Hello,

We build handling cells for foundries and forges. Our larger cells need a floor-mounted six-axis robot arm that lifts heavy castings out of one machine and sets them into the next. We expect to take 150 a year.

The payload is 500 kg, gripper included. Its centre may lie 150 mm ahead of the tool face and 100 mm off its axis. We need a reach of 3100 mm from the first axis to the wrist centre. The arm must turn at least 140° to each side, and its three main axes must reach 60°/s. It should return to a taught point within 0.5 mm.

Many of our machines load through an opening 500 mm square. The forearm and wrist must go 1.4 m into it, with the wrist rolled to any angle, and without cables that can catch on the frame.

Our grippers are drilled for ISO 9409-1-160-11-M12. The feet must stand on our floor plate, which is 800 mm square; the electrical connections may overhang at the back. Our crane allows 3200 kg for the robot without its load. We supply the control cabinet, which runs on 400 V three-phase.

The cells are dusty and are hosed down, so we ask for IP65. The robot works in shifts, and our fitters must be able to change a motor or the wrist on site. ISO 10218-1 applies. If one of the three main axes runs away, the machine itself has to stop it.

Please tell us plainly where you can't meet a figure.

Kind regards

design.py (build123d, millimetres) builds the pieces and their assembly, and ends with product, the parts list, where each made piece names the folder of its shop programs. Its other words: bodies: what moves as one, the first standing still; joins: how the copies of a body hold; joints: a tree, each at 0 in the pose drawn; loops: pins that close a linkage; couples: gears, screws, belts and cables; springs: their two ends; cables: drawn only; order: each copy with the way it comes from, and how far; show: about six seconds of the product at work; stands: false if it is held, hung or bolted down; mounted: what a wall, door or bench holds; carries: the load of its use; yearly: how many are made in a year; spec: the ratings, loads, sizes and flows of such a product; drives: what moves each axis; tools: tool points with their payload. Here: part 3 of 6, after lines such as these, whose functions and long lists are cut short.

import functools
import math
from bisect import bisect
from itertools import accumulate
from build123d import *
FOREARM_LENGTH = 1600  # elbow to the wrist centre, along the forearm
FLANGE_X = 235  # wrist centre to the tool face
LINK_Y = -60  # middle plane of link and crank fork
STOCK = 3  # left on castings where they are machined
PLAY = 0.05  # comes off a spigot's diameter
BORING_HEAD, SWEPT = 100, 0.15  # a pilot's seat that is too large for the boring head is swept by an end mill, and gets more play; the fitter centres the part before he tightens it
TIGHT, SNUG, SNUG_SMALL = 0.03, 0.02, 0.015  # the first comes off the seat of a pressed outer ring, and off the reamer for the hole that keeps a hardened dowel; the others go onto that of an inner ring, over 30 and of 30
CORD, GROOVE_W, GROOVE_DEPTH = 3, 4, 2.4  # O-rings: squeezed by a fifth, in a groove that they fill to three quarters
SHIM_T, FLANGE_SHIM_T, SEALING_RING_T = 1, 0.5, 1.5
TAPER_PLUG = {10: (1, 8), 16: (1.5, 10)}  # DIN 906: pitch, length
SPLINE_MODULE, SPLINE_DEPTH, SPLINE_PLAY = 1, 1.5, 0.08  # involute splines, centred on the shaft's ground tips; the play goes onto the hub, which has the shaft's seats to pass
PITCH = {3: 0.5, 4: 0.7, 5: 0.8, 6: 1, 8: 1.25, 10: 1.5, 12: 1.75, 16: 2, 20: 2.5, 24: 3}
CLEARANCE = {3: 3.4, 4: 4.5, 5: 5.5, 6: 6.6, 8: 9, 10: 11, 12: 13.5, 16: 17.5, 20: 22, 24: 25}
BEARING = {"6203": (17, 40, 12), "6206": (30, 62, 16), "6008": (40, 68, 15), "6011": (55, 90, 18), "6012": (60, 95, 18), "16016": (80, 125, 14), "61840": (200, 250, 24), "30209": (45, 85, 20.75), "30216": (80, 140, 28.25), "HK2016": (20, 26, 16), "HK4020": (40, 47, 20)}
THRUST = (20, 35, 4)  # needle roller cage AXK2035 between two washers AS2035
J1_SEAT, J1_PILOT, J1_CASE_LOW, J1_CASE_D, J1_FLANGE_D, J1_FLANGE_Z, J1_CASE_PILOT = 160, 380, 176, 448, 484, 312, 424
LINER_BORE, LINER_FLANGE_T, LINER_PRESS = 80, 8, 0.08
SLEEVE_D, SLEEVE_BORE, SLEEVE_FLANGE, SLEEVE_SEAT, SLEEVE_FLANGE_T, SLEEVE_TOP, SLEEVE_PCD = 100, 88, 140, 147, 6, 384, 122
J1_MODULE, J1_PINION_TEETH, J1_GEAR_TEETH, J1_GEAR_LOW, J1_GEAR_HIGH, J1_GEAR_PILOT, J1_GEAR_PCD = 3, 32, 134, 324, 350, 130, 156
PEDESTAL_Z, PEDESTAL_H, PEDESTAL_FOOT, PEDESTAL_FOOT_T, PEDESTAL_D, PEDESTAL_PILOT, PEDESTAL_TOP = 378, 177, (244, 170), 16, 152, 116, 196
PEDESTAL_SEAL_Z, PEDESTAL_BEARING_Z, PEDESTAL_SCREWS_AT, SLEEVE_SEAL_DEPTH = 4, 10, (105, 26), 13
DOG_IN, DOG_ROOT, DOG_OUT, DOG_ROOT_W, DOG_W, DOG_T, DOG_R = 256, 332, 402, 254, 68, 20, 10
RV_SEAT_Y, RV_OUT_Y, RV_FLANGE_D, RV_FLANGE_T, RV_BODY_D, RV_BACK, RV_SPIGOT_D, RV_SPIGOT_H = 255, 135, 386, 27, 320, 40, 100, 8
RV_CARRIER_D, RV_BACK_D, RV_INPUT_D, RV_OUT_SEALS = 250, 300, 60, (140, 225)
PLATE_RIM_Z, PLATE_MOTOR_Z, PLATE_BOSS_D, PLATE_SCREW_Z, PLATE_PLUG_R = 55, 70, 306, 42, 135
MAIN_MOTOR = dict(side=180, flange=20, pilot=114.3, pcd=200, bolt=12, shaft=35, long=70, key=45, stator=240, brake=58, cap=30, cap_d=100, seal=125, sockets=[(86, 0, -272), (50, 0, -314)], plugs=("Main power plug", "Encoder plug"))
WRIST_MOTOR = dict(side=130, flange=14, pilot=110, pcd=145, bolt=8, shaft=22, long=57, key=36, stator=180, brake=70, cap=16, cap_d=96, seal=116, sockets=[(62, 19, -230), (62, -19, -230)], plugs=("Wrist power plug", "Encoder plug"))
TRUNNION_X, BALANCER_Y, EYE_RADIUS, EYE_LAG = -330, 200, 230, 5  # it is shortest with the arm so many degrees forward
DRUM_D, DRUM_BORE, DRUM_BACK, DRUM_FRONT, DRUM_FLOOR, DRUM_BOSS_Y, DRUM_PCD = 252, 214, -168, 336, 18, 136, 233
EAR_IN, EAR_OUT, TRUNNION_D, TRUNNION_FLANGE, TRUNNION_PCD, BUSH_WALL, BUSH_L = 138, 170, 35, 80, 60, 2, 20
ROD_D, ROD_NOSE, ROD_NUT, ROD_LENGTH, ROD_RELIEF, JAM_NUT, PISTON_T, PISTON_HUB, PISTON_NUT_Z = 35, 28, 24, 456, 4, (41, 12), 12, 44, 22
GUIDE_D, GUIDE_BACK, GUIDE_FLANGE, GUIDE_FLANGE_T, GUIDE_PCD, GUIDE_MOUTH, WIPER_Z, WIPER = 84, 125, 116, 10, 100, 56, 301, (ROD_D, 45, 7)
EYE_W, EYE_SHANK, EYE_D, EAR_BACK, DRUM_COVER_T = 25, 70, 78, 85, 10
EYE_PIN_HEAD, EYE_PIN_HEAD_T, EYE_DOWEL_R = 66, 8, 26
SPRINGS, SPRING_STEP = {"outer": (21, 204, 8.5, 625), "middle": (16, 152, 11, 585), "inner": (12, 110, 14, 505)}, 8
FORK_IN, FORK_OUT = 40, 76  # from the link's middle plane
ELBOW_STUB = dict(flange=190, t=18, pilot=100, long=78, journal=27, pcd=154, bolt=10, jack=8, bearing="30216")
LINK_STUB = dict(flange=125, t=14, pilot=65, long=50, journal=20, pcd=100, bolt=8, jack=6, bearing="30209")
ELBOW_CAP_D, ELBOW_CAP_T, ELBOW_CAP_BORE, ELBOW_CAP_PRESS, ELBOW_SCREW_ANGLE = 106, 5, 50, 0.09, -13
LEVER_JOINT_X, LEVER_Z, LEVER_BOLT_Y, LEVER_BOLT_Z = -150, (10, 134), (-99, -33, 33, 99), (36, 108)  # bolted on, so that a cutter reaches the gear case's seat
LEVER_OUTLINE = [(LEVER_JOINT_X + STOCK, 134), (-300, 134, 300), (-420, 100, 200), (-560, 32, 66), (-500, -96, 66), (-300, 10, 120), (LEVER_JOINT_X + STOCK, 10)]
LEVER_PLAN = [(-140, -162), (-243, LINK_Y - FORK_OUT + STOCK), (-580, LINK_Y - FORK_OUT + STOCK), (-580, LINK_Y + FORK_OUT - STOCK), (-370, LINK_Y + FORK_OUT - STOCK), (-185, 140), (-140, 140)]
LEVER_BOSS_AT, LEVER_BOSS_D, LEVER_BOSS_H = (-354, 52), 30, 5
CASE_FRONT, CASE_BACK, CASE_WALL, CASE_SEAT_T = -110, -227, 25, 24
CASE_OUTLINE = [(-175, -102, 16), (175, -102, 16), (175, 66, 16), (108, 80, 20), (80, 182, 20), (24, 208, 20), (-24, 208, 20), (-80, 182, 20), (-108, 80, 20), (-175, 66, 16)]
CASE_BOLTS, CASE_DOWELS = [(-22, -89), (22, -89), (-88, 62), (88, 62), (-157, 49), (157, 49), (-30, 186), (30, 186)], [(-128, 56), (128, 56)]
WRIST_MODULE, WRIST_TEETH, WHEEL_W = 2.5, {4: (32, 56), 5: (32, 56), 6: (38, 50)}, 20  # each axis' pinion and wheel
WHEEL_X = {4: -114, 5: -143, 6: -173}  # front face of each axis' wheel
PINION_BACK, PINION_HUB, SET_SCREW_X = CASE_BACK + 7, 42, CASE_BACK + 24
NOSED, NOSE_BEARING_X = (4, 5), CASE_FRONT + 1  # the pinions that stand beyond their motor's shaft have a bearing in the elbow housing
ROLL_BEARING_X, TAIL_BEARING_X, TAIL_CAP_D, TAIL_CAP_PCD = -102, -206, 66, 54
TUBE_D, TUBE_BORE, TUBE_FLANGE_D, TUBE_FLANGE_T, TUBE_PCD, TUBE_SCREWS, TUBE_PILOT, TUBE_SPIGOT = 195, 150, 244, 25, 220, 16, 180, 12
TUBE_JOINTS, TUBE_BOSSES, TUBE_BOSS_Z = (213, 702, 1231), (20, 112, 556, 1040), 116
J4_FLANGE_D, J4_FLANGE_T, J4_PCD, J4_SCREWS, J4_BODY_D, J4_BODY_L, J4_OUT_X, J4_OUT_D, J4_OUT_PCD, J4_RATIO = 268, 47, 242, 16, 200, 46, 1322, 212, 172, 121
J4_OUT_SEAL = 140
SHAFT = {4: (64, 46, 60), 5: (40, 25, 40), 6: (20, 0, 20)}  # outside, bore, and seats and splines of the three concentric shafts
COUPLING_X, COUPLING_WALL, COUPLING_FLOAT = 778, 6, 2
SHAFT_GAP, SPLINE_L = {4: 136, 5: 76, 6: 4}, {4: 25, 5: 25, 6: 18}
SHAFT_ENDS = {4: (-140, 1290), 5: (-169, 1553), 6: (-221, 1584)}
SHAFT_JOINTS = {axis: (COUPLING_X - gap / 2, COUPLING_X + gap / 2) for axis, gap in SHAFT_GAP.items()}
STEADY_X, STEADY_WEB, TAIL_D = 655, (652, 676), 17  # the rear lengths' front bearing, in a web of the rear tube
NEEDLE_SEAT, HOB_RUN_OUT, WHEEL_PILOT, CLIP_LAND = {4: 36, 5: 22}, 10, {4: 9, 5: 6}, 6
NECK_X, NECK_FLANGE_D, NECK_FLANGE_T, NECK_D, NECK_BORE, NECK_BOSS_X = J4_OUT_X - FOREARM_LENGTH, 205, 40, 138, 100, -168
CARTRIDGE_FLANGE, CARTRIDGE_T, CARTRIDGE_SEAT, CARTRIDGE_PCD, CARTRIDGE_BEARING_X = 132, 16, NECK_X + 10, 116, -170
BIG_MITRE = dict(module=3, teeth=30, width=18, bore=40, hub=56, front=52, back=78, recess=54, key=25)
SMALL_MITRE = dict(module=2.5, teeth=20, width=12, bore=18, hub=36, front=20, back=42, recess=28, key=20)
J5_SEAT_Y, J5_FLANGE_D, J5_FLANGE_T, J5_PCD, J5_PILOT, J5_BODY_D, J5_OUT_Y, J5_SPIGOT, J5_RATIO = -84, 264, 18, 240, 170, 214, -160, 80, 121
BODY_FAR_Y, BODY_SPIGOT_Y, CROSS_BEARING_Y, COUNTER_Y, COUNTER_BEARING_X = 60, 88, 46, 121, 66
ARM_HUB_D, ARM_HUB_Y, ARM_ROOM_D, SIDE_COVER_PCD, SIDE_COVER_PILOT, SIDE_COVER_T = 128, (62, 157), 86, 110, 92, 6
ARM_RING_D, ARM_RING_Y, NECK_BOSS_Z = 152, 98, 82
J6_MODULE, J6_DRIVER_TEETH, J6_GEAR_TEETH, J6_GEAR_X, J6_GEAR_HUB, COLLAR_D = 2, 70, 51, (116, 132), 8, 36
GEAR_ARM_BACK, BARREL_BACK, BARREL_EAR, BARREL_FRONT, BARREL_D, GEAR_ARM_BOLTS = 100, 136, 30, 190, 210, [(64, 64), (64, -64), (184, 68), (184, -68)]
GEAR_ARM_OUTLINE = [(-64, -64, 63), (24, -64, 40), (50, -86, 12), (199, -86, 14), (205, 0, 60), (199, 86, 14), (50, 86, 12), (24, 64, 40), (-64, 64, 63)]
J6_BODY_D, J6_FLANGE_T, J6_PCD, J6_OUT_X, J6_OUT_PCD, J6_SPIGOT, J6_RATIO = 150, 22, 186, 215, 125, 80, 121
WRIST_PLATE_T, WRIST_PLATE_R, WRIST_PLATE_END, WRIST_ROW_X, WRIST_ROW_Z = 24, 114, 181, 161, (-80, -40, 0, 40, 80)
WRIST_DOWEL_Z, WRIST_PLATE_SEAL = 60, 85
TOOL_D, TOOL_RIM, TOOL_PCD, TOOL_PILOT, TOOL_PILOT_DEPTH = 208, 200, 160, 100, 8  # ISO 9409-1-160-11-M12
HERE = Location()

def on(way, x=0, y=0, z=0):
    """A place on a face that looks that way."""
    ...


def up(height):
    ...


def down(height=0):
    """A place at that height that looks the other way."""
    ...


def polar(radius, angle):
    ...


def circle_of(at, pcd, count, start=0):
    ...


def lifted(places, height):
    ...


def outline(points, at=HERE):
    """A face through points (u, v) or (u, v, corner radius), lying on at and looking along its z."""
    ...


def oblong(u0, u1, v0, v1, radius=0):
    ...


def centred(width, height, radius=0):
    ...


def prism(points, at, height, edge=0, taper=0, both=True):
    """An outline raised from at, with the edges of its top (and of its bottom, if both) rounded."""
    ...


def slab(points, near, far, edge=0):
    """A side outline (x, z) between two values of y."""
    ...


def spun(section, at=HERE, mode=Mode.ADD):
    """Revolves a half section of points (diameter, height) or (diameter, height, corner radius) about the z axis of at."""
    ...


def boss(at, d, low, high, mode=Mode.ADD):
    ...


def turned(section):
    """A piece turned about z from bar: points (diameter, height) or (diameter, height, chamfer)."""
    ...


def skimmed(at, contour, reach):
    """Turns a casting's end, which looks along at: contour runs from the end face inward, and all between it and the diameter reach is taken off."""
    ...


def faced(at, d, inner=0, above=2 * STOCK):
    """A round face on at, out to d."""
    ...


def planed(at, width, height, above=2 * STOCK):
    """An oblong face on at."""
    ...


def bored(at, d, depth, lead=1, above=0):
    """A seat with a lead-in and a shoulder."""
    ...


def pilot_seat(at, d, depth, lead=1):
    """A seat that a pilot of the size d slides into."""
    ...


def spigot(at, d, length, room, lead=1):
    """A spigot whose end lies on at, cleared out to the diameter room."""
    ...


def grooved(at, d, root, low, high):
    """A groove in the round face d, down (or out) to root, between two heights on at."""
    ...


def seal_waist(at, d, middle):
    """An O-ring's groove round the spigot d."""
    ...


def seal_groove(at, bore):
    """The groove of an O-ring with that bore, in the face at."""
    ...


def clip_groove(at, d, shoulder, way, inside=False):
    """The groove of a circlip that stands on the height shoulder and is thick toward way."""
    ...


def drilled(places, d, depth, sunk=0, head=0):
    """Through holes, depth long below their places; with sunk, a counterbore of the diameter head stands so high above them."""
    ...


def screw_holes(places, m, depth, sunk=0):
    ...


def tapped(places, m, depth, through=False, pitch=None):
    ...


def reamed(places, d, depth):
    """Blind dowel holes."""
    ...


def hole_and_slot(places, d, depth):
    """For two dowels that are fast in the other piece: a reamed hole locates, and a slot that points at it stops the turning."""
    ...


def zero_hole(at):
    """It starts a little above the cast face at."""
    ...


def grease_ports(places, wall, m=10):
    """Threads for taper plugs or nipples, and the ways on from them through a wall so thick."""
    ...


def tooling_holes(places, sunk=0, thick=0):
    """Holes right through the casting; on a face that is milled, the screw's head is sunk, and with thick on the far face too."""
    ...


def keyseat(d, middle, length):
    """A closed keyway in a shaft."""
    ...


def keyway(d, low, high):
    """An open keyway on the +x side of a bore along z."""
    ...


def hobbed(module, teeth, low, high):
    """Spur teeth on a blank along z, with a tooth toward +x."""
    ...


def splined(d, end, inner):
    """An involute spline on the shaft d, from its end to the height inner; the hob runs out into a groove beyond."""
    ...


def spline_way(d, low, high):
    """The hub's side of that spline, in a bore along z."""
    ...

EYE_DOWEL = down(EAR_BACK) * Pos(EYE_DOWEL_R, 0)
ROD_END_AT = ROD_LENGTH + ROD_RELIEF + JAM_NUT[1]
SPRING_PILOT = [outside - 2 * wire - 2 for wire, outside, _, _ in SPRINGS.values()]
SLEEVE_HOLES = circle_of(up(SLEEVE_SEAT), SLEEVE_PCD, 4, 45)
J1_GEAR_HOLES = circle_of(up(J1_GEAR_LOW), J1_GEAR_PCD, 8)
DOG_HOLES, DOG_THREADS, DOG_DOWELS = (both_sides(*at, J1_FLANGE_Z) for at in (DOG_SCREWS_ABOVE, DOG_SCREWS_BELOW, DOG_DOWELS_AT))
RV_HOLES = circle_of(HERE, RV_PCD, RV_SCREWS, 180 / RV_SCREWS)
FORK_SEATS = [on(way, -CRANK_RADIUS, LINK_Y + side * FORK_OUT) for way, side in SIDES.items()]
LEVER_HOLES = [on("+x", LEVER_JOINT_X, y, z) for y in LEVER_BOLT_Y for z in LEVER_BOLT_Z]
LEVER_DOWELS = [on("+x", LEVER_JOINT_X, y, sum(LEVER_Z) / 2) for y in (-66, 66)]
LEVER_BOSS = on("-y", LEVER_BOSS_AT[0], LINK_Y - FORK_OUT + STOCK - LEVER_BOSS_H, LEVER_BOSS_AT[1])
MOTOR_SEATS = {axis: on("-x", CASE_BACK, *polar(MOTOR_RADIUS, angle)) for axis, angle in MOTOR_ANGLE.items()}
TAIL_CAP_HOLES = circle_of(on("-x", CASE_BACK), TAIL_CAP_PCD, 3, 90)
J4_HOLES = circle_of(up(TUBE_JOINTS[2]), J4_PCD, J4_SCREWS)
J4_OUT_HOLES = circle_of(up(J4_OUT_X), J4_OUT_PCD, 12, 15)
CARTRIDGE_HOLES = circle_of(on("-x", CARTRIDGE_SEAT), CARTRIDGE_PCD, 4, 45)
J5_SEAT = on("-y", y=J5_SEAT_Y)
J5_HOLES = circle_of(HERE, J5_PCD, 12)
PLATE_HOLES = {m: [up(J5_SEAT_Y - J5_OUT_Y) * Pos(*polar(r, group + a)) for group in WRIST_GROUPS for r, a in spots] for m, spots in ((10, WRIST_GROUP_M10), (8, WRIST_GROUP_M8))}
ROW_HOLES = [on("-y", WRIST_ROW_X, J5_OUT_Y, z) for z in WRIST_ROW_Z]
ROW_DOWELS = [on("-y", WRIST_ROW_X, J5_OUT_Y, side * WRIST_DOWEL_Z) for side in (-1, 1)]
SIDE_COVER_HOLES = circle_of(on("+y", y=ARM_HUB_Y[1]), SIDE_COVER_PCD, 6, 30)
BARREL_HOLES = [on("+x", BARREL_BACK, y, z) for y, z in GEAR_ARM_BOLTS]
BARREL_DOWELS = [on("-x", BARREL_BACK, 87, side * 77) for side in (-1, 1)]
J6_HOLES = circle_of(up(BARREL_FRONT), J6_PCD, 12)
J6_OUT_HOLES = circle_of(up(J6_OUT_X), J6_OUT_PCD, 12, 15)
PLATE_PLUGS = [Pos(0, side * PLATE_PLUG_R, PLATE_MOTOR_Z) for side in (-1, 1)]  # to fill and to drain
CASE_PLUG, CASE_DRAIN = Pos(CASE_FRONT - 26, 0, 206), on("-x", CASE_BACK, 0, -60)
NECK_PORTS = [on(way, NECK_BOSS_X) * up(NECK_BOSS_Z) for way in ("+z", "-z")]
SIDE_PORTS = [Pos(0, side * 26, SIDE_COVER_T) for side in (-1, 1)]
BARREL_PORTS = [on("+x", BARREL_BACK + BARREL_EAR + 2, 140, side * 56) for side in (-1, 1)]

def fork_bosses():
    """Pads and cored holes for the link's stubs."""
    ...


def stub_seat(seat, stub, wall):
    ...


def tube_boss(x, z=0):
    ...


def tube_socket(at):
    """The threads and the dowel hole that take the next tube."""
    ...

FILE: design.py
@functools.cache
def lever_casting():
    hollow = [(-196, 112, 10), (-345, 104, 10), (-345, 22, 10), (-290, 32), (-196, 32, 10)]
    with BuildPart() as room:
        add(slab(hollow, -114, 100))
        add(prism([(-190, -114), (-360, -110), (-360, -4), (-190, 108)], up(0), 150), mode=Mode.INTERSECT)
        boss(Pos(-250, -36, 0), 70, -10, 50)
    with BuildPart() as lever:
        add(slab(LEVER_OUTLINE, -170, 150))
        add(prism(LEVER_PLAN, up(-100), 300), mode=Mode.INTERSECT)
        fillet([e for e in lever.edges() if e.center().X < LEVER_JOINT_X and abs(e.tangent_at(0.5).Y) < 0.7 and abs(e.tangent_at(0.5).Z) < 0.999 and e.center().Y < LINK_Y], 8)
        add(room.part, mode=Mode.SUBTRACT)
        add(prism(oblong(-600, -372, LINK_Y - FORK_IN, LINK_Y + FORK_IN, 10), up(-100), 300), mode=Mode.SUBTRACT)
        fork_bosses()
        spun([(0, -8), (LEVER_BOSS_D + 4, -8), (LEVER_BOSS_D, 0, 2), (0, 0)], LEVER_BOSS)
    return lever.part


def make_lever():
    with BuildPart() as lever:
        add(lever_casting())
        for seat in FORK_SEATS:
            stub_seat(seat, LINK_STUB, FORK_OUT - FORK_IN)
        planed(on("+x", LEVER_JOINT_X, -10, sum(LEVER_Z) / 2), 316, LEVER_Z[1] - LEVER_Z[0] + 8)
        tapped(LEVER_HOLES, 16, 34)
        hole_and_slot(LEVER_DOWELS, 12, 16)
        tapped([LEVER_BOSS], 8, 12)
    return lever.part


@functools.cache
def gear_case_skin():
    with BuildPart() as case:
        add(prism([(-y, z, r) for y, z, r in CASE_OUTLINE], on("-x", CASE_FRONT + STOCK), CASE_FRONT - CASE_BACK + 2 * STOCK, 0, 1))
    return case.part


@functools.cache
def gear_case_room():
    """The room of the three spur pairs."""
    with BuildPart() as room:
        spun([(0, CASE_BACK - 30), (BEARING["6203"][1] - 6, CASE_BACK - 30), (BEARING["6203"][1] - 6, CASE_BACK + CASE_WALL), (154, CASE_BACK + CASE_WALL, 5), (154, CASE_FRONT + 30), (0, CASE_FRONT + 30)], on("+x"))
        for seat in MOTOR_SEATS.values():
            boss(seat, WRIST_MOTOR["pilot"] - 2 * STOCK, CASE_BACK - CASE_FRONT - 30, 30)
    return room.part


def gear_case_casting():
    return gear_case_skin() - gear_case_room()


def make_gear_case():
    cup = BEARING["6203"][1]
    with BuildPart() as case:
        add(gear_case_casting())
        front, back = on("+x", CASE_FRONT), on("-x", CASE_BACK)
        holes = [on("-x", CASE_BACK, y, z) for y, z in CASE_BOLTS]
        tooling_holes([on("-x", CASE_BACK, side * 52, 178) for side in (-1, 1)] + [on("-x", CASE_BACK, 0, -88)], 6, CASE_FRONT - CASE_BACK)
        for face in (front, back):
            planed(face * Pos(0, 53), 362, 322)
        for seat in MOTOR_SEATS.values():
            pilot_seat(seat, WRIST_MOTOR["pilot"], 7)
            seal_groove(seat, WRIST_MOTOR["seal"])
            tapped(circle_of(seat, WRIST_MOTOR["pcd"], 4, 45), 8, 19)
        bored(back, cup, TAIL_BEARING_X - CASE_BACK, 0.5)
        tapped(TAIL_CAP_HOLES, 5, 12)
        screw_holes(lifted(holes, -11), 10, CASE_FRONT - CASE_BACK - 11, 11)
        hole_and_slot([on("+x", CASE_FRONT, y, z) for y, z in CASE_DOWELS], 8, 12)
        faced(CASE_PLUG, 26)
        tapped([CASE_PLUG], 12, 14, pitch=1.5)
        drilled([CASE_PLUG], 6, 46)
        tapped([CASE_DRAIN], 12, CASE_WALL, through=True, pitch=1.5)
    return case.part


def tube_casting(start, end, flange, bell, cored):
    """A forearm tube: a spigot and a flange at its start, a bell at its end."""
    back, front = start - TUBE_SPIGOT - STOCK, end + STOCK
    with BuildPart() as tube:
        spun([(0, back), (TUBE_PILOT + 2 * STOCK, back), (TUBE_PILOT + 2 * STOCK, start - STOCK - 1), (TUBE_FLANGE_D, start - STOCK, 3), (TUBE_FLANGE_D, start + TUBE_FLANGE_T + 2, 3), (TUBE_D, start + TUBE_FLANGE_T + STOCK),
              (TUBE_D, end - bell, 20), (flange, end - 0.58 * bell, 14), (flange, front), (0, front)], on("+x"))
        tube_boss(next(x for x in TUBE_BOSSES if x > start))
        spun([(0, back - 5), (TUBE_BORE, back - 5), (TUBE_BORE, end - cored[1] - 20), (cored[0], end - cored[1]), (cored[0], front + 5), (0, front + 5)], on("+x"), Mode.SUBTRACT)
    return tube.part


def tube_ends(start, end, flange, pilot, depth):
    back, front = on("-x", start - TUBE_SPIGOT), on("+x", end)
    skimmed(back, [(TUBE_PILOT - 3 * PLAY, 0, 1), (TUBE_PILOT - 3 * PLAY, -TUBE_SPIGOT)], TUBE_FLANGE_D + 4)
    skimmed(front, [(pilot, 0, 1.5), (pilot, -depth)], TUBE_BORE - 4)
    faced(back, TUBE_PILOT + 10)
    faced(front, flange + 4)
    seal_waist(back, TUBE_PILOT, -TUBE_SPIGOT / 2)
    grooved(back, TUBE_FLANGE_D, TUBE_D + 3, -TUBE_SPIGOT - TUBE_FLANGE_T - 5, -TUBE_SPIGOT - TUBE_FLANGE_T)
    screw_holes(circle_of(on("-x", start), TUBE_PCD, TUBE_SCREWS, 180 / TUBE_SCREWS), 12, TUBE_FLANGE_T)
    reamed([on("-x", start, 0, TUBE_PCD / 2)], 8, 12)
    tapped([Pos(next(x for x in TUBE_BOSSES if x > start), 0, TUBE_BOSS_Z)], 8, 14)


def rear_tube_casting():
    (back, front), cored = STEADY_WEB, BEARING["6012"][1] - 2 * STOCK
    with BuildPart() as tube:
        add(tube_casting(*TUBE_JOINTS[:2], TUBE_FLANGE_D, 58, (TUBE_BORE + 8, 20)))
        spun([(cored, back, 2), (TUBE_BORE - 20, back), (TUBE_BORE + 12, back - 12), (TUBE_BORE + 12, front), (cored, front, 2)], on("+x"))
    return tube.part


def make_rear_tube():
    with BuildPart() as tube:
        add(rear_tube_casting())
        tube_ends(*TUBE_JOINTS[:2], TUBE_FLANGE_D, TUBE_PILOT, TUBE_SPIGOT + 1)
        tube_socket(on("+x", TUBE_JOINTS[1]))
        seat, (back, front) = BEARING["6012"][1], (x - TUBE_JOINTS[1] for x in STEADY_WEB)
        skimmed(on("+x", TUBE_JOINTS[1]), [(seat + 2, 0), (seat + 2, front), (seat, front - 1), (seat, back - 2)], seat - 2 * STOCK - 2)  # the outer ring floats
    return tube.part


def front_tube_casting():
    return tube_casting(*TUBE_JOINTS[1:], J4_FLANGE_D, 98, (J4_BODY_D - 2 * STOCK, J4_BODY_L))


def make_front_tube():
    with BuildPart() as tube:
        add(front_tube_casting())
        tube_ends(*TUBE_JOINTS[1:], J4_FLANGE_D, J4_BODY_D, J4_BODY_L + 2)
        tapped([on("+x") * p for p in J4_HOLES], 10, 26)
        zero_hole(Pos(TUBE_JOINTS[2] - 42, 0, J4_FLANGE_D / 2))
    return tube.part


# ---------------------------------------------------------------- Wrist
@functools.cache
def wrist_body_casting():
    seat, far, cup = J5_SEAT_Y - STOCK, BODY_SPIGOT_Y + STOCK, BEARING["6206"][1]
    flange_back = J5_SEAT_Y + J5_FLANGE_T
    with BuildPart() as body:
        spun([(0, NECK_X - STOCK), (NECK_FLANGE_D, NECK_X - STOCK), (NECK_FLANGE_D, NECK_X + NECK_FLANGE_T + 2, 5), (NECK_D, NECK_X + NECK_FLANGE_T + 2, 6), (NECK_D, -40), (0, -40)], on("+x"))
        boss(on("+y"), 170, BODY_FAR_Y, 100, Mode.SUBTRACT)
        spun([(0, seat), (J5_FLANGE_D, seat), (J5_FLANGE_D, flange_back, 4), (194, flange_back, 4), (144, -10, 60), (136, BODY_FAR_Y, 8), (86, BODY_FAR_Y), (86, far), (0, far)], on("+y"))
        for way in ("+z", "-z"):
            add(prism(centred(40, 22, 10), on(way, NECK_BOSS_X) * up(56), NECK_BOSS_Z - 56, 4, 0, False))
        # the room of the mitre gears
        spun([(0, seat - 5), (J5_PILOT - 2 * STOCK, seat - 5), (J5_PILOT - 2 * STOCK, -73), (110, -73), (110, 14, 10), (cup - 6, 41), (cup - 6, far + 5), (0, far + 5)], on("+y"), Mode.SUBTRACT)
        spun([(0, NECK_X - 10), (NECK_BORE - 2 * STOCK, NECK_X - 10), (NECK_BORE - 2 * STOCK, NECK_X + 62), (NECK_BORE + 1, NECK_X + 68), (NECK_BORE + 1, -42), (60, -23), (0, -23)], on("+x"), Mode.SUBTRACT)
    return body.part


def make_wrist_body():
    _, cup, width = BEARING["6206"]
    with BuildPart() as body:
        add(wrist_body_casting())
        back, far = on("-x", NECK_X), on("+y", y=BODY_SPIGOT_Y)
        faced(J5_SEAT, J5_FLANGE_D + 4)
        pilot_seat(J5_SEAT, J5_PILOT, 14)
        tapped([J5_SEAT * p for p in J5_HOLES if p.position.X > 1 - J5_PCD / 2], 10, J5_FLANGE_T, through=True)
        tapped([J5_SEAT * Pos(-J5_PCD / 2, 0)], 10, J5_FLANGE_T + 2)  # blind, in the neck
        faced(far, 92)
        spigot(far, BEARING["16016"][0] - SNUG, BODY_SPIGOT_Y - BODY_FAR_Y, 122)  # the inner ring floats: the reducer fixes the hand
        bored(far, cup, BODY_SPIGOT_Y - CROSS_BEARING_Y)
        clip_groove(far, cup, CROSS_BEARING_Y + 2 * width - BODY_SPIGOT_Y, 1, inside=True)
        faced(back, NECK_FLANGE_D + 4)
        pilot_seat(back, CARTRIDGE_FLANGE, CARTRIDGE_SEAT - NECK_X)
        seal_groove(back, J4_OUT_SEAL)
        bored(on("-x", CARTRIDGE_SEAT), NECK_BORE, 58)
        tapped(CARTRIDGE_HOLES, 6, 14)
        screw_holes(circle_of(on("+x", NECK_X + NECK_FLANGE_T), J4_OUT_PCD, len(J4_OUT_HOLES), 15), 12, NECK_FLANGE_T, 3)
        grease_ports(NECK_PORTS, NECK_BOSS_Z - NECK_BORE / 2 + 2)
        zero_hole(Pos(NECK_X + NECK_FLANGE_T / 2, 0, NECK_FLANGE_D / 2))
        zero_hole(Pos(0, 42, NECK_D / 2))
    return body.part


@functools.cache
def gear_arm_casting():
    low, high = ARM_HUB_Y
    cup, counter = BEARING["16016"][1], on("+x", y=COUNTER_Y)
    with BuildPart() as arm:
        spun([(0, low - STOCK), (ARM_RING_D, low - STOCK, 4), (ARM_RING_D, ARM_RING_Y, 6), (ARM_HUB_D, ARM_RING_Y + 8, 6), (ARM_HUB_D, high + STOCK, 4), (0, high + STOCK)], on("+y"))
        add(slab([(0, 58), (GEAR_ARM_BACK + 4, 46), (GEAR_ARM_BACK + 4, -46), (0, -58)], low + 12, high - 2, 14))
        spun([(0, 68), (84, 68, 8), (84, GEAR_ARM_BACK + 4), (0, GEAR_ARM_BACK + 4)], counter)
        add(prism(GEAR_ARM_OUTLINE, on("+x", GEAR_ARM_BACK), BARREL_BACK + STOCK - GEAR_ARM_BACK))
        # the rooms of the mitre and spur gears
        spun([(0, low - 10), (cup - 2 * STOCK, low - 10), (cup - 2 * STOCK, BODY_SPIGOT_Y - 4), (ARM_ROOM_D, BODY_SPIGOT_Y - 4), (ARM_ROOM_D, high + 10), (0, high + 10)], on("+y"), Mode.SUBTRACT)
        boss(counter, BEARING["6206"][1] - 6, 0, BARREL_BACK, Mode.SUBTRACT)
        for at, teeth in ((on("+x"), J6_GEAR_TEETH), (counter, J6_DRIVER_TEETH)):
            boss(at, J6_MODULE * (teeth + 2) + 4, GEAR_ARM_BACK + 8, BARREL_BACK + 10, Mode.SUBTRACT)
    return arm.part


def make_gear_arm():
    (_, cup, width), (low, high) = BEARING["6206"], ARM_HUB_Y
    with BuildPart() as arm:
        add(gear_arm_casting())
        inner, outer, seat = on("-y", y=low), on("+y", y=high), on("+x", GEAR_ARM_BACK + 8, COUNTER_Y)
        faced(inner, ARM_RING_D + 4)
        bored(inner, BEARING["16016"][1] - TIGHT, BODY_SPIGOT_Y - 1 - low)
        bored(on("-y", y=BODY_SPIGOT_Y - 1), BORING_HEAD, 2, 0)  # frees the inner ring
        faced(outer, ARM_HUB_D + 4)
        bored(outer, SIDE_COVER_PILOT, 9)
        tapped(SIDE_COVER_HOLES, 6, 13)
        planed(on("+x", BARREL_BACK, 70), 280, 182)
        bored(seat, cup, GEAR_ARM_BACK + 8 - COUNTER_BEARING_X)
        clip_groove(seat, cup, COUNTER_BEARING_X + 2 * width - GEAR_ARM_BACK - 8, 1, inside=True)
        tapped(BARREL_HOLES, 10, 24)
        reamed([p * Rot(180, 0, 0) for p in BARREL_DOWELS], 6, 10)
        zero_hole(Pos(0, low + 16, ARM_RING_D / 2))
    return arm.part


@functools.cache
def barrel_casting():
    back, front = BARREL_BACK - STOCK, BARREL_FRONT + STOCK
    with BuildPart() as barrel:
        spun([(0, back), (BARREL_D, back), (BARREL_D, front), (0, front)], on("+x"))
        add(prism([(0, -86), *GEAR_ARM_OUTLINE[3:6], (0, 86)], on("+x", back), BARREL_EAR + 2 + STOCK, 3, 0, False))
        add(slab(oblong(BARREL_BACK + 4, WRIST_PLATE_END + 1, -98, 98, 8), J5_OUT_Y - STOCK, -20))
        spun([(0, back - 5), (112, back - 5), (112, BARREL_BACK + 9), (J6_BODY_D - 2 * STOCK, BARREL_BACK + 9), (J6_BODY_D - 2 * STOCK, front + 5), (0, front + 5)], on("+x"), Mode.SUBTRACT)
    return barrel.part


def make_barrel():
    with BuildPart() as barrel:
        add(barrel_casting())
        front = on("+x", BARREL_FRONT)
        tooling_holes([on("+x", BARREL_FRONT, -124, side * 60) for side in (-1, 1)])
        planed(on("-x", BARREL_BACK, 50), 322, BARREL_D + 8)
        faced(front, BARREL_D + 4)
        pilot_seat(front, J6_BODY_D, BARREL_FRONT - BARREL_BACK - 6, 1.5)
        tapped([on("+x") * p for p in J6_HOLES], 8, 18)
        screw_holes(lifted(BARREL_HOLES[:2], BARREL_EAR), 10, BARREL_EAR, BARREL_FRONT - BARREL_BACK - BARREL_EAR)
        screw_holes(lifted(BARREL_HOLES[2:], BARREL_EAR), 10, BARREL_EAR, 3)
        hole_and_slot(BARREL_DOWELS, 6, 10)
        planed(on("-y", WRIST_ROW_X, J5_OUT_Y), 54, 208)
        tapped(ROW_HOLES, 12, 22)
        reamed(ROW_DOWELS, 10 - TIGHT, 16)
        grease_ports(BARREL_PORTS, BARREL_EAR + 2)
        zero_hole(Pos(BARREL_BACK + 16, 0, BARREL_D / 2))
    return barrel.part


@functools.cache
def wrist_plate_casting():
    with BuildPart() as plate:
        with BuildSketch(Plane.XY.offset(-STOCK)):
            with BuildLine():
                ThreePointArc(polar(WRIST_PLATE_R, 84), (-WRIST_PLATE_R, 0), polar(WRIST_PLATE_R, -84))
                FilletPolyline(polar(WRIST_PLATE_R, -84), (WRIST_PLATE_END, -96), (WRIST_PLATE_END, 96), polar(WRIST_PLATE_R, 84), radius=14)
            make_face()
        extrude(amount=WRIST_PLATE_T + STOCK, taper=2)
        fillet(plate.faces().sort_by(Axis.Z)[-1].edges(), 5)
    return plate.part


def make_wrist_plate():
    with BuildPart() as plate:
        add(wrist_plate_casting())
        faced(on("-z"), 2 * math.hypot(WRIST_PLATE_END, 96) // 1)
        bored(on("-z"), J5_SPIGOT, 5)
        seal_groove(on("-z"), WRIST_PLATE_SEAL)
        hole_and_slot([on("-z", WRIST_ROW_X, side * WRIST_DOWEL_Z) for side in (-1, 1)], 10, 16)
        for m, places in PLATE_HOLES.items():
            screw_holes([Pos(p.position.X, p.position.Y, WRIST_PLATE_T - m - 1) for p in places], m, WRIST_PLATE_T - m - 1, m + 1)
        screw_holes([Pos(WRIST_ROW_X, z, WRIST_PLATE_T - 13) for z in WRIST_ROW_Z], 12, WRIST_PLATE_T - 13, 13)
        faced(up(WRIST_PLATE_T - 2), 22)
        tapped([up(WRIST_PLATE_T - 2)], 12, WRIST_PLATE_T - 7, through=True, pitch=1.5)
    return plate.part


# ---------------------------------------------------------------- Gears
# Their bores and seats are ground after hardening, and their flanks stay as hobbed
def spur_gear(module, teeth, width, bore, hub_d=0, hub=0):
    """Teeth from z = 0 to width, a keyed bore, and a hub that stands so far above them, or below if negative."""
    tip, low, high = module * (teeth + 2), min(hub, 0), width + max(hub, 0)
    under = [(hub_d, low, 0.5), (hub_d, 0)] if hub < 0 else []
    over = [(hub_d, width), (hub_d, high, 0.5)] if hub > 0 else []
    turned([(bore, low, 0.5), *under, (tip, 0, 0.8), (tip, width, 0.8), *over, (bore, high, 0.5)])
    keyway(bore, low, high)
    hobbed(module, teeth, 0, width)


def make_centre_gear():
    """It sits on the reducer's input, whose bearings carry it."""
    tip, width = J1_MODULE * (J1_GEAR_TEETH + 2), J1_GEAR_HIGH - J1_GEAR_LOW
    with BuildPart() as gear:
        turned([(J1_GEAR_PILOT, 0, 0.5), (tip, 0, 1), (tip, width, 1), (J1_GEAR_PILOT, width, 0.5)])
        screw_holes(circle_of(up(width - 9), J1_GEAR_PCD, len(J1_GEAR_HOLES)), 8, width - 9, 9)
        hobbed(J1_MODULE, J1_GEAR_TEETH, 0, width)
    return gear.part


def make_turret_pinion():
    """Cut on its shaft, which takes the motor's; z = 0 is the pedestal's seat."""
    (seat, _, width), bore = BEARING["6011"], MAIN_MOTOR["shaft"]
    tip, low, high = J1_MODULE * (J1_PINION_TEETH + 2), J1_GEAR_LOW - 1 - PEDESTAL_Z, J1_GEAR_HIGH + 1 - PEDESTAL_Z
    top, floor, clip = PEDESTAL_H - 20, PEDESTAL_H - MAIN_MOTOR["long"] - 10, PEDESTAL_BEARING_Z + width
    with BuildPart() as pinion:
        turned([(0, low), (tip, low, 1), (tip, high, 1), (seat + 7, high), (seat + 7, PEDESTAL_BEARING_Z), (seat + SNUG, PEDESTAL_BEARING_Z), (seat + SNUG, clip + 8), (seat - 3, clip + 11), (seat - 3, top, 1), (bore, top, 1), (bore, floor), (0, floor)])
        clip_groove(HERE, seat, clip, 1)
        grooved(HERE, bore, bore + 8, floor + 1, floor + 9)
        keyway(bore, floor + 5, top)
        hobbed(J1_MODULE, J1_PINION_TEETH, low, high)
    return pinion.part


def wrist_pinion(axis):
    """z = 0 is the back of its teeth; the hub reaches back onto the motor's shaft, and a nose forward into its bearing."""
    back, width, bore, teeth = WHEEL_X[axis] - WHEEL_W - 1, WHEEL_W + 2, WRIST_MOTOR["shaft"], WRIST_TEETH[axis][0]
    (seat, _, thick), tip, low, shoulder = BEARING["6008"], WRIST_MODULE * (teeth + 2), PINION_BACK - back, NOSE_BEARING_X - back
    nose = [(seat + 6, width), (seat + 6, shoulder), (seat + SNUG, shoulder), (seat + SNUG, shoulder + thick, 0.8)] if axis in NOSED else []
    high = shoulder + thick if nose else width
    with BuildPart() as pinion:
        turned([(bore, low, 0.5), (PINION_HUB, low, 0.5), (PINION_HUB, 0), (tip, 0, 0.8), (tip, width, 0.8), *nose, (bore, high, 0.5)])
        keyway(bore, low, high)
        hobbed(WRIST_MODULE, teeth, 0, width)
        tapped([on("-x", -PINION_HUB / 2, 0, SET_SCREW_X - back)], 6, (PINION_HUB - bore) / 2 + 1, through=True)
    return pinion.part


def make_roll_pinion():
    return wrist_pinion(4)


def make_bend_pinion():
    return wrist_pinion(5)


def make_twist_pinion():
    return wrist_pinion(6)

def splined_wheel(axis, hub=0):
    """A wheel on its shaft's spline, centred by the ground front end of its bore."""
    d, teeth, high = SHAFT[axis][2], WRIST_TEETH[axis][1], WHEEL_W + hub
    tip, minor, pilot, ledge = WRIST_MODULE * (teeth + 2), d - 2 * SPLINE_DEPTH, d + SPLINE_PLAY, high - WHEEL_PILOT[axis] - 0.5
    with BuildPart() as wheel:
        turned([(minor, 0, 0.5), (tip, 0, 0.8), (tip, WHEEL_W, 0.8), *([(d + 16, WHEEL_W), (d + 16, high, 0.5)] if hub else []), (pilot, high, 0.5), (pilot, ledge), (minor, ledge)])
        spline_way(d, 0, ledge)
        hobbed(WRIST_MODULE, teeth, 0, WHEEL_W)
    return wheel.part


def make_roll_wheel():
    return splined_wheel(4, ROLL_BEARING_X - WHEEL_X[4])


def make_bend_wheel():
    return splined_wheel(5)


def make_twist_wheel():
    with BuildPart() as wheel:
        spur_gear(WRIST_MODULE, WRIST_TEETH[6][1], WHEEL_W, TAIL_D, TAIL_D + 12, TAIL_BEARING_X - WHEEL_X[6] + WHEEL_W)
    return wheel.part


def make_counter_gear():
    bore, _, width = BEARING["6206"]
    with BuildPart() as gear:
        spur_gear(J6_MODULE, J6_DRIVER_TEETH, J6_GEAR_X[1] - J6_GEAR_X[0], bore, bore + 14, COUNTER_BEARING_X + 2 * width - J6_GEAR_X[0])
    return gear.part


def make_flange_gear():
    bore = BEARING["6206"][0]
    with BuildPart() as gear:
        spur_gear(J6_MODULE, J6_GEAR_TEETH, J6_GEAR_X[1] - J6_GEAR_X[0], bore, bore + 14, J6_GEAR_HUB)
    return gear.part


# ---------------------------------------------------------------- Wrist shafts
# Each keyseat: the shaft's diameter there, the key's middle and its length
MITRE_KEY = {name: (gear["front"] + gear["back"]) / 2 for name, gear in (("big", BIG_MITRE), ("small", SMALL_MITRE))}
KEYS = {
    "bend front": (SHAFT[5][2], FOREARM_LENGTH - MITRE_KEY["big"], BIG_MITRE["key"]),
    "bend input": (BIG_MITRE["bore"], MITRE_KEY["big"], BIG_MITRE["key"]),
    "twist rear": (TAIL_D, (TAIL_BEARING_X + WHEEL_X[6]) / 2, 25),
    "twist front": (SMALL_MITRE["bore"], FOREARM_LENGTH - MITRE_KEY["small"], SMALL_MITRE["key"]),
    "mitre": (SMALL_MITRE["bore"], MITRE_KEY["small"], SMALL_MITRE["key"]),
    "outer mitre": (SMALL_MITRE["bore"], COUNTER_Y - MITRE_KEY["small"], SMALL_MITRE["key"]),
    "counter": (BEARING["6206"][0], J6_GEAR_X[0] - 2, 25),
}
JOURNAL_D, NOSE_SEAT = BEARING["6206"][0] + SNUG_SMALL, BEARING["HK2016"][2] + 1
MITRE_TIP = SMALL_MITRE["front"] - 4
THRUST_PLAY = 0.05  # the twist shaft's circlips stand so far off the thrust bearings


def needle_seats(axis, rear, front, depth=None):
    """The bore of a shaft's length from its front end to its rear, with a seat for a needle bearing in each."""
    bore, cup = SHAFT[axis][1], BEARING["HK4020" if axis == 4 else "HK2016"][1] - TIGHT
    high, low = front - (depth or NEEDLE_SEAT[axis]), rear + NEEDLE_SEAT[axis]
    return [(cup, front, 0.5), (cup, high), (bore, high), (bore, low), (cup, low), (cup, rear, 0.5)]


def make_roll_shaft_rear():
    (outside, _, d), rear, front, shoulder = SHAFT[4], SHAFT_ENDS[4][0], SHAFT_JOINTS[4][0], ROLL_BEARING_X + BEARING["6012"][2]
    with BuildPart() as shaft:
        turned([(d + SNUG, rear, 0.8), (d + SNUG, shoulder), (outside, shoulder), (outside, STEADY_X), (d + SNUG, STEADY_X), (d + SNUG, front, 0.8), *needle_seats(4, rear, front)])
        clip_groove(HERE, d, WHEEL_X[4] - WHEEL_W, -1)
        splined(d, rear, ROLL_BEARING_X - WHEEL_PILOT[4] - HOB_RUN_OUT)
        splined(d, front, front - SPLINE_L[4])
    return shaft.part


def make_roll_shaft_front():
    """It hangs in the reducer's input, between a shoulder and a circlip."""
    (outside, bore, d), rear, held = SHAFT[4], SHAFT_JOINTS[4][1], SHAFT_ENDS[4][1]
    neck, shoulder, front = rear + SPLINE_L[4] + 2 * HOB_RUN_OUT, TUBE_JOINTS[2] - J4_BODY_L, held + CLIP_LAND
    with BuildPart() as shaft:
        turned([(bore, rear, 1), (d, rear, 1), (d, neck), (outside, neck), (outside, shoulder), (d, shoulder), (d, front, 1), (bore, front, 1)])
        clip_groove(HERE, d, held, 1)
        splined(d, rear, rear + SPLINE_L[4])
        splined(d, front, held - SPLINE_L[4])
    return shaft.part


def make_bend_shaft_rear():
    d, rear, front = SHAFT[5][0], SHAFT_ENDS[5][0], SHAFT_JOINTS[5][0]
    with BuildPart() as shaft:
        turned([(d, rear, 0.8), (d, front, 0.8), *needle_seats(5, rear, front)])
        clip_groove(HERE, d, WHEEL_X[5] - WHEEL_W, -1)
        clip_groove(HERE, d, WHEEL_X[5], 1)
        splined(d, rear, WHEEL_X[5] + 6)
        splined(d, front, front - SPLINE_L[5])
    return shaft.part


def make_bend_shaft_front():
    d, rear, front, bearing_x = SHAFT[5][0], SHAFT_JOINTS[5][1], SHAFT_ENDS[5][1], FOREARM_LENGTH + CARTRIDGE_BEARING_X
    with BuildPart() as shaft:
        turned([(d, rear, 1), (d, bearing_x - 1), (d + SNUG, bearing_x - 1), (d + SNUG, front, 0.8), *needle_seats(5, rear, front, NOSE_SEAT)])
        clip_groove(HERE, d, bearing_x, -1)
        clip_groove(HERE, d, FOREARM_LENGTH - BIG_MITRE["front"], 1)
        keyseat(*KEYS["bend front"])
        splined(d, rear, rear + SPLINE_L[5])
    return shaft.part


def make_twist_shaft_rear():
    d, rear, front = SHAFT[6][0], SHAFT_ENDS[6][0], SHAFT_JOINTS[6][0]
    with BuildPart() as shaft:
        turned([(0, rear), (TAIL_D, rear, 0.5), (TAIL_D, WHEEL_X[6]), (d, WHEEL_X[6], 0.3), (d, front, 0.8), (0, front)])
        clip_groove(HERE, TAIL_D, TAIL_BEARING_X - BEARING["6203"][2], -1)
        clip_groove(HERE, d, SHAFT_JOINTS[5][0] + THRUST[2] + THRUST_PLAY, 1)
        keyseat(*KEYS["twist rear"])
        splined(d, front, front - SPLINE_L[6])
    return shaft.part


def make_twist_shaft_front():
    d, rear, front = SHAFT[6][0], SHAFT_JOINTS[6][1], SHAFT_ENDS[6][1]
    seat, shoulder = SMALL_MITRE["bore"], FOREARM_LENGTH - SMALL_MITRE["back"]
    with BuildPart() as shaft:
        turned([(0, rear), (d, rear, 1), (d, shoulder, 0.3), (seat, shoulder), (seat, front, 0.5), (0, front)])
        clip_groove(HERE, d, SHAFT_JOINTS[5][1] - THRUST[2] - THRUST_PLAY, -1)
        clip_groove(HERE, seat, FOREARM_LENGTH - SMALL_MITRE["front"], 1)
        keyseat(*KEYS["twist front"])
        splined(d, rear, rear + SPLINE_L[6])
    return shaft.part


def coupling_screw(axis):
    """Its tip bears on a tooth of the rear length."""
    return on("+x", SHAFT[axis][2] / 2 + COUPLING_WALL, 0, SHAFT_JOINTS[axis][0] - SPLINE_L[axis] / 2)


def coupling(axis):
    """A splined sleeve that is fast on a shaft's rear length; the front length floats in it."""
    d, (rear, front) = SHAFT[axis][2], SHAFT_JOINTS[axis]
    low, high, minor, outside = rear - SPLINE_L[axis], front + SPLINE_L[axis] - COUPLING_FLOAT, d - 2 * SPLINE_DEPTH, d + 2 * COUPLING_WALL
    with BuildPart() as sleeve:
        turned([(minor, low, 0.5), (outside, low, 1), (outside, high, 1), (minor, high, 2)])
        spline_way(d, low, high)
        tapped([coupling_screw(axis)], 5, COUPLING_WALL + SPLINE_DEPTH + 0.5, through=True)
    return sleeve.part


def make_roll_coupling():
    return coupling(4)


def make_bend_coupling():
    return coupling(5)


def make_twist_coupling():
    return coupling(6)


def mitre_end(shoulder):
    """A shaft's end for a small mitre gear whose apex is at z = 0, and the collar that a pair of bearings stands on."""
    seat, back = SMALL_MITRE["bore"], SMALL_MITRE["back"] + SHIM_T
    return [(0, MITRE_TIP), (seat, MITRE_TIP, 0.5), (seat, back), (COLLAR_D, back, 0.5), (COLLAR_D, shoulder), (JOURNAL_D, shoulder)]


def make_cross_shaft():
    seat, back, end = SMALL_MITRE["bore"], COUNTER_Y - SMALL_MITRE["back"] - SHIM_T, COUNTER_Y - MITRE_TIP
    with BuildPart() as shaft:
        turned([*mitre_end(CROSS_BEARING_Y), (JOURNAL_D, back, 0.8), (seat, back), (seat, end, 0.5), (0, end)])
        clip_groove(HERE, seat, SMALL_MITRE["front"], -1)
        clip_groove(HERE, seat, COUNTER_Y - SMALL_MITRE["front"], 1)
        keyseat(*KEYS["mitre"])
        keyseat(*KEYS["outer mitre"])
    return shaft.part


def make_countershaft():
    seat, end = BEARING["6206"][0], BARREL_BACK - 0.5
    with BuildPart() as shaft:
        turned([*mitre_end(COUNTER_BEARING_X), (JOURNAL_D, end, 0.5), (0, end)])
        clip_groove(HERE, SMALL_MITRE["bore"], SMALL_MITRE["front"], -1)
        clip_groove(HERE, seat, J6_GEAR_X[1], 1)
        keyseat(*KEYS["mitre"])
        keyseat(*KEYS["counter"])
    return shaft.part


def make_pinion_cartridge():
    """Carries the bend shaft's mitre gear in the wrist's neck; both outer rings slide in. Its flange is the wrist's pilot on the J4 reducer."""
    _, cup, width = BEARING["6008"]
    back, front, rear = CARTRIDGE_SEAT - CARTRIDGE_T, -BIG_MITRE["back"] - SHIM_T, CARTRIDGE_BEARING_X
    with BuildPart() as cartridge:
        turned([(cup + 4, back, 1), (CARTRIDGE_FLANGE - PLAY, back, 1), (CARTRIDGE_FLANGE - PLAY, CARTRIDGE_SEAT), (NECK_BORE - PLAY, CARTRIDGE_SEAT), (NECK_BORE - PLAY, CARTRIDGE_SEAT + 50), (cup + 16, CARTRIDGE_SEAT + 64), (cup + 16, front, 1),
                (cup, front, 0.8), (cup, front - width), (cup - 7, front - width), (cup - 7, rear + width), (cup, rear + width), (cup, rear - 2), (cup + 4, rear - 6)])
        screw_holes(circle_of(down(back + 7), CARTRIDGE_PCD, len(CARTRIDGE_HOLES), 45), 6, CARTRIDGE_T - 7, 7)
    return cartridge.part


# ---------------------------------------------------------------- Sleeve, dog, plates, caps and the tool flange
def make_cable_sleeve():
    neck = SLEEVE_SEAT + SLEEVE_FLANGE_T
    with BuildPart() as sleeve:
        turned([(SLEEVE_BORE, SLEEVE_SEAT, 2), (SLEEVE_FLANGE - PLAY, SLEEVE_SEAT, 1), (SLEEVE_FLANGE - PLAY, neck, 0.5), (SLEEVE_D, neck), (SLEEVE_D, SLEEVE_TOP - 6), (SLEEVE_D - 4, SLEEVE_TOP), (SLEEVE_BORE, SLEEVE_TOP, 2)])
        screw_holes(lifted(SLEEVE_HOLES, SLEEVE_FLANGE_T), 6, SLEEVE_FLANGE_T)
    return sleeve.part


def make_cable_liner():
    """The cables slide on it as they twist."""
    top, outside = SLEEVE_TOP + LINER_FLANGE_T, SLEEVE_BORE + LINER_PRESS
    with BuildPart() as liner:
        turned([(LINER_BORE, SLEEVE_SEAT, 2), (outside, SLEEVE_SEAT, 1), (outside, SLEEVE_TOP), (SLEEVE_D - 2, SLEEVE_TOP), (SLEEVE_D - 2, top, 1), (LINER_BORE, top, 5)])
    return liner.part


def make_stop_dog():
    """Its top is z = 0."""
    half, level = [(DOG_IN, DOG_ROOT_W / 2), (DOG_ROOT, DOG_ROOT_W / 2), (DOG_ROOT, DOG_W / 2), (DOG_OUT, DOG_W / 2)], -J1_FLANGE_Z
    with BuildPart() as dog:
        extrude(outline([(x, side * y, DOG_R) for side in (-1, 1) for x, y in half[::-side]]), amount=-DOG_T)
        tapped(lifted(DOG_HOLES, level), 16, DOG_T, through=True)
        screw_holes(lifted(DOG_THREADS, level), 16, DOG_T)
        hole_and_slot(lifted(DOG_DOWELS, level), 16, DOG_T + 1)
    return dog.part


@functools.cache
def motor_plate_casting():
    low, high, bore = RV_FLANGE_T - STOCK, PLATE_MOTOR_Z + STOCK, MAIN_MOTOR["pilot"] - 2 * STOCK
    with BuildPart() as plate:
        spun([(bore, RV_BACK + 1 - STOCK), (RV_BACK_D - 2 * STOCK - 2, RV_BACK + 1 - STOCK), (RV_BACK_D - 2 * STOCK, low), (RV_FLANGE_D + 2 * STOCK, low), (RV_FLANGE_D + 2 * STOCK, PLATE_RIM_Z + STOCK), (PLATE_BOSS_D + 2 * STOCK + 2, PLATE_RIM_Z + STOCK),
              (PLATE_BOSS_D + 2 * STOCK, high), (bore, high)])
    return plate.part


def make_motor_plate():
    pilot, floor = MAIN_MOTOR["pilot"], RV_BACK + 1
    with BuildPart() as plate:
        turned([(pilot, floor, 1), (RV_BACK_D, floor), (RV_BACK_D, RV_FLANGE_T, 1.5), (RV_FLANGE_D, RV_FLANGE_T, 1), (RV_FLANGE_D, PLATE_RIM_Z, 2), (PLATE_BOSS_D, PLATE_RIM_Z), (PLATE_BOSS_D, PLATE_MOTOR_Z, 2), (pilot, PLATE_MOTOR_Z, 1)])
        screw_holes(lifted(RV_HOLES, PLATE_SCREW_Z), 12, PLATE_SCREW_Z - RV_FLANGE_T, PLATE_RIM_Z - PLATE_SCREW_Z)
        seal_groove(up(PLATE_MOTOR_Z), MAIN_MOTOR["seal"])
        tapped(circle_of(up(PLATE_MOTOR_Z), MAIN_MOTOR["pcd"], 4, 45), 12, 18)
        tapped(PLATE_PLUGS, 16, PLATE_MOTOR_Z - floor, through=True, pitch=1.5)
    return plate.part


def stub_screws(stub):
    return circle_of(up(stub["t"] - stub["bolt"] - 0.5), stub["pcd"], 6)


def pivot_stub(stub, inside):
    """A flanged pin, a light press in its fork, for a taper roller bearing and its seal; inside is its section from the outer face to the tip."""
    journal, pilot, shoulder, tip = BEARING[stub["bearing"]][0], stub["pilot"] + SNUG, -stub["long"], -stub["long"] - stub["journal"]
    turned([(journal, tip, 1), (journal, shoulder), (pilot - 2, shoulder), (pilot, shoulder + 2), (pilot, FLANGE_SHIM_T), (stub["flange"], FLANGE_SHIM_T, 0.5), (stub["flange"], stub["t"], 1.5), *inside])
    screw_holes(stub_screws(stub), stub["bolt"], stub["t"] - stub["bolt"] - 0.5, stub["bolt"] + 0.5)
    tapped(circle_of(up(stub["t"]), stub["pcd"], 2, 90), stub["jack"], stub["t"], through=True)  # for jacking it out


def flange_shim(stub):
    """It rides on the stub under its flange; the fitter picks the thickness that preloads the pair of bearings."""
    with BuildPart() as shim:
        with BuildSketch():
            Circle(stub["flange"] / 2 - 0.5)
            Circle(stub["pilot"] / 2 + 0.3, mode=Mode.SUBTRACT)
            with PolarLocations(stub["pcd"] / 2, len(stub_screws(stub))):
                Circle(CLEARANCE[stub["bolt"]] / 2, mode=Mode.SUBTRACT)
        extrude(amount=FLANGE_SHIM_T)
    return shim.part


def make_elbow_shim():
    return flange_shim(ELBOW_STUB)


def make_link_shim():
    return flange_shim(LINK_STUB)


def make_elbow_stub():
    face, tip = ELBOW_STUB["t"], -ELBOW_STUB["long"] - ELBOW_STUB["journal"]
    with BuildPart() as stub:
        pivot_stub(ELBOW_STUB, [(ELBOW_CAP_D + 6, face, 0.5), (ELBOW_CAP_D + 6, face - ELBOW_CAP_T), (ELBOW_CAP_BORE, face - ELBOW_CAP_T, 1), (ELBOW_CAP_BORE, tip, 1)])
    return stub.part


def make_link_stub():
    with BuildPart() as stub:
        pivot_stub(LINK_STUB, [(0, LINK_STUB["t"]), (0, -LINK_STUB["long"] - LINK_STUB["journal"])])
    return stub.part


def make_elbow_cap():
    plug = ELBOW_CAP_BORE + ELBOW_CAP_PRESS
    with BuildPart() as cap:
        turned([(0, -12), (plug, -12, 1), (plug, 0), (ELBOW_CAP_D, 0, 0.3), (ELBOW_CAP_D, ELBOW_CAP_T, 1), (0, ELBOW_CAP_T)])
    return cap.part


def make_tail_cap():
    _, cup, width = BEARING["6203"]
    tip = CASE_BACK - TAIL_BEARING_X + width
    with BuildPart() as cap:
        turned([(0, -3), (cup - 11, -3), (cup - 11, tip), (cup - PLAY, tip, 0.5), (cup - PLAY, 0), (TAIL_CAP_D, 0, 0.3), (TAIL_CAP_D, SIDE_COVER_T, 1), (0, SIDE_COVER_T)])
        seal_waist(HERE, cup, -GROOVE_W)
        screw_holes(circle_of(up(SIDE_COVER_T), TAIL_CAP_PCD, len(TAIL_CAP_HOLES), 90), 5, SIDE_COVER_T)
    return cap.part


def make_side_cover():
    pilot = SIDE_COVER_PILOT - PLAY
    with BuildPart() as cover:
        turned([(0, -5), (pilot - 14, -5), (pilot - 14, -8), (pilot, -8, 0.5), (pilot, 0), (ARM_HUB_D, 0, 0.3), (ARM_HUB_D, SIDE_COVER_T, 2), (0, SIDE_COVER_T)])
        seal_waist(HERE, SIDE_COVER_PILOT, -GROOVE_W)
        screw_holes(circle_of(up(SIDE_COVER_T), SIDE_COVER_PCD, len(SIDE_COVER_HOLES), 30), 6, SIDE_COVER_T)
        tapped(SIDE_PORTS, 10, SIDE_COVER_T + 5, through=True, pitch=TAPER_PLUG[10][0])
    return cover.part


def make_tool_flange():
    """Its face is ISO 9409-1-160-11-M12."""
    back, floor, places = J6_OUT_X, FLANGE_X - TOOL_PILOT_DEPTH, circle_of(up(FLANGE_X), TOOL_PCD, 12, 90)
    with BuildPart() as flange:
        turned([(0, back + 5.5), (J6_SPIGOT, back + 5.5), (J6_SPIGOT, back, 0.5), (TOOL_D, back, 1), (TOOL_D, floor, 1), (TOOL_RIM, floor), (TOOL_RIM, FLANGE_X, 1), (TOOL_PILOT, FLANGE_X, 1), (TOOL_PILOT, floor), (0, floor)])
        screw_holes(lifted(J6_OUT_HOLES, FLANGE_X - back - 11), 10, FLANGE_X - back - 11, 11)
        reamed(places[:1], 12, 13)
        tapped(places[1:], 12, FLANGE_X - back, through=True)
        drilled([up(floor)], 14, floor - back - 5.5)  # to the reducer's grease plug
        zero_hole(on("+y", 0, TOOL_D / 2, (back + floor) / 2))
    return flange.part


# ---------------------------------------------------------------- The balancer's pins, rod, piston and cover
def make_trunnion_pin():
    pin, tip = TRUNNION_D - PLAY, DRUM_BOSS_Y - BUSH_L - EAR_OUT
    with BuildPart() as trunnion:
        turned([(0, tip), (pin, tip, 1), (pin, 0), (TRUNNION_FLANGE, 0, 0.5), (TRUNNION_FLANGE, 12, 1), (0, 12)])
        screw_holes(circle_of(up(3.5), TRUNNION_PCD, 4, 45), 8, 3.5, 8.5)
    return trunnion.part


def make_eye_pin():
    """A dowel through its head keeps it from turning, so that the rod end's ball takes the swing."""
    pin, clip, top = TRUNNION_D - PLAY, BALANCER_Y + EYE_W / 2, EAR_BACK - EYE_PIN_HEAD_T
    with BuildPart() as eye_pin:
        turned([(0, top), (EYE_PIN_HEAD, top, 1), (EYE_PIN_HEAD, EAR_BACK, 0.5), (pin, EAR_BACK), (pin, clip + 5, 1), (0, clip + 5)])
        clip_groove(HERE, TRUNNION_D, clip, 1)
        drilled([EYE_DOWEL * up(EYE_PIN_HEAD_T)], 6.5, EYE_PIN_HEAD_T)
    return eye_pin.part


ROD_THREADS = [dict(male=True, d=ROD_NUT, pitch=PITCH[ROD_NUT], start=-PISTON_T, end=PISTON_NUT_Z + 4), dict(male=True, d=ROD_NOSE, pitch=1.5, start=ROD_END_AT + 27, end=ROD_LENGTH + ROD_RELIEF)]


def make_balancer_rod():
    """z = 0 is the spring's seat on the piston."""
    (tail, nose), rod = ROD_THREADS, ROD_D - PLAY
    with BuildPart() as bar:
        turned([(0, tail["start"]), (ROD_NUT, tail["start"], 2), (ROD_NUT, PISTON_HUB), (rod, PISTON_HUB, 0.5), (rod, ROD_LENGTH, 1), (ROD_NOSE, ROD_LENGTH), (ROD_NOSE, nose["start"], 1.2), (0, nose["start"])])
        grooved(HERE, ROD_NUT, ROD_NUT - 4.5, tail["end"], tail["end"] + 6)
        grooved(HERE, ROD_NOSE, ROD_NOSE - 2.5, ROD_LENGTH, nose["end"])
    return bar.part


def make_piston():
    """It hangs on the rod, 5 clear of the drum's cored bore all round."""
    rim, bore = SPRINGS["outer"][1], ROD_NUT + 0.25
    steps = [spot for k, d in enumerate(SPRING_PILOT[:2]) for spot in ((d, k * SPRING_STEP), (d, (k + 1) * SPRING_STEP, 1.5))]
    with BuildPart() as piston:
        turned([(GUIDE_MOUTH, -PISTON_T, 1), (rim, -PISTON_T, 2), (rim, 0, 1), *steps, (SPRING_PILOT[2], 2 * SPRING_STEP), (SPRING_PILOT[2], PISTON_HUB, 5), (bore, PISTON_HUB, 0.5), (bore, PISTON_NUT_Z), (GUIDE_MOUTH, PISTON_NUT_Z)])
    return piston.part
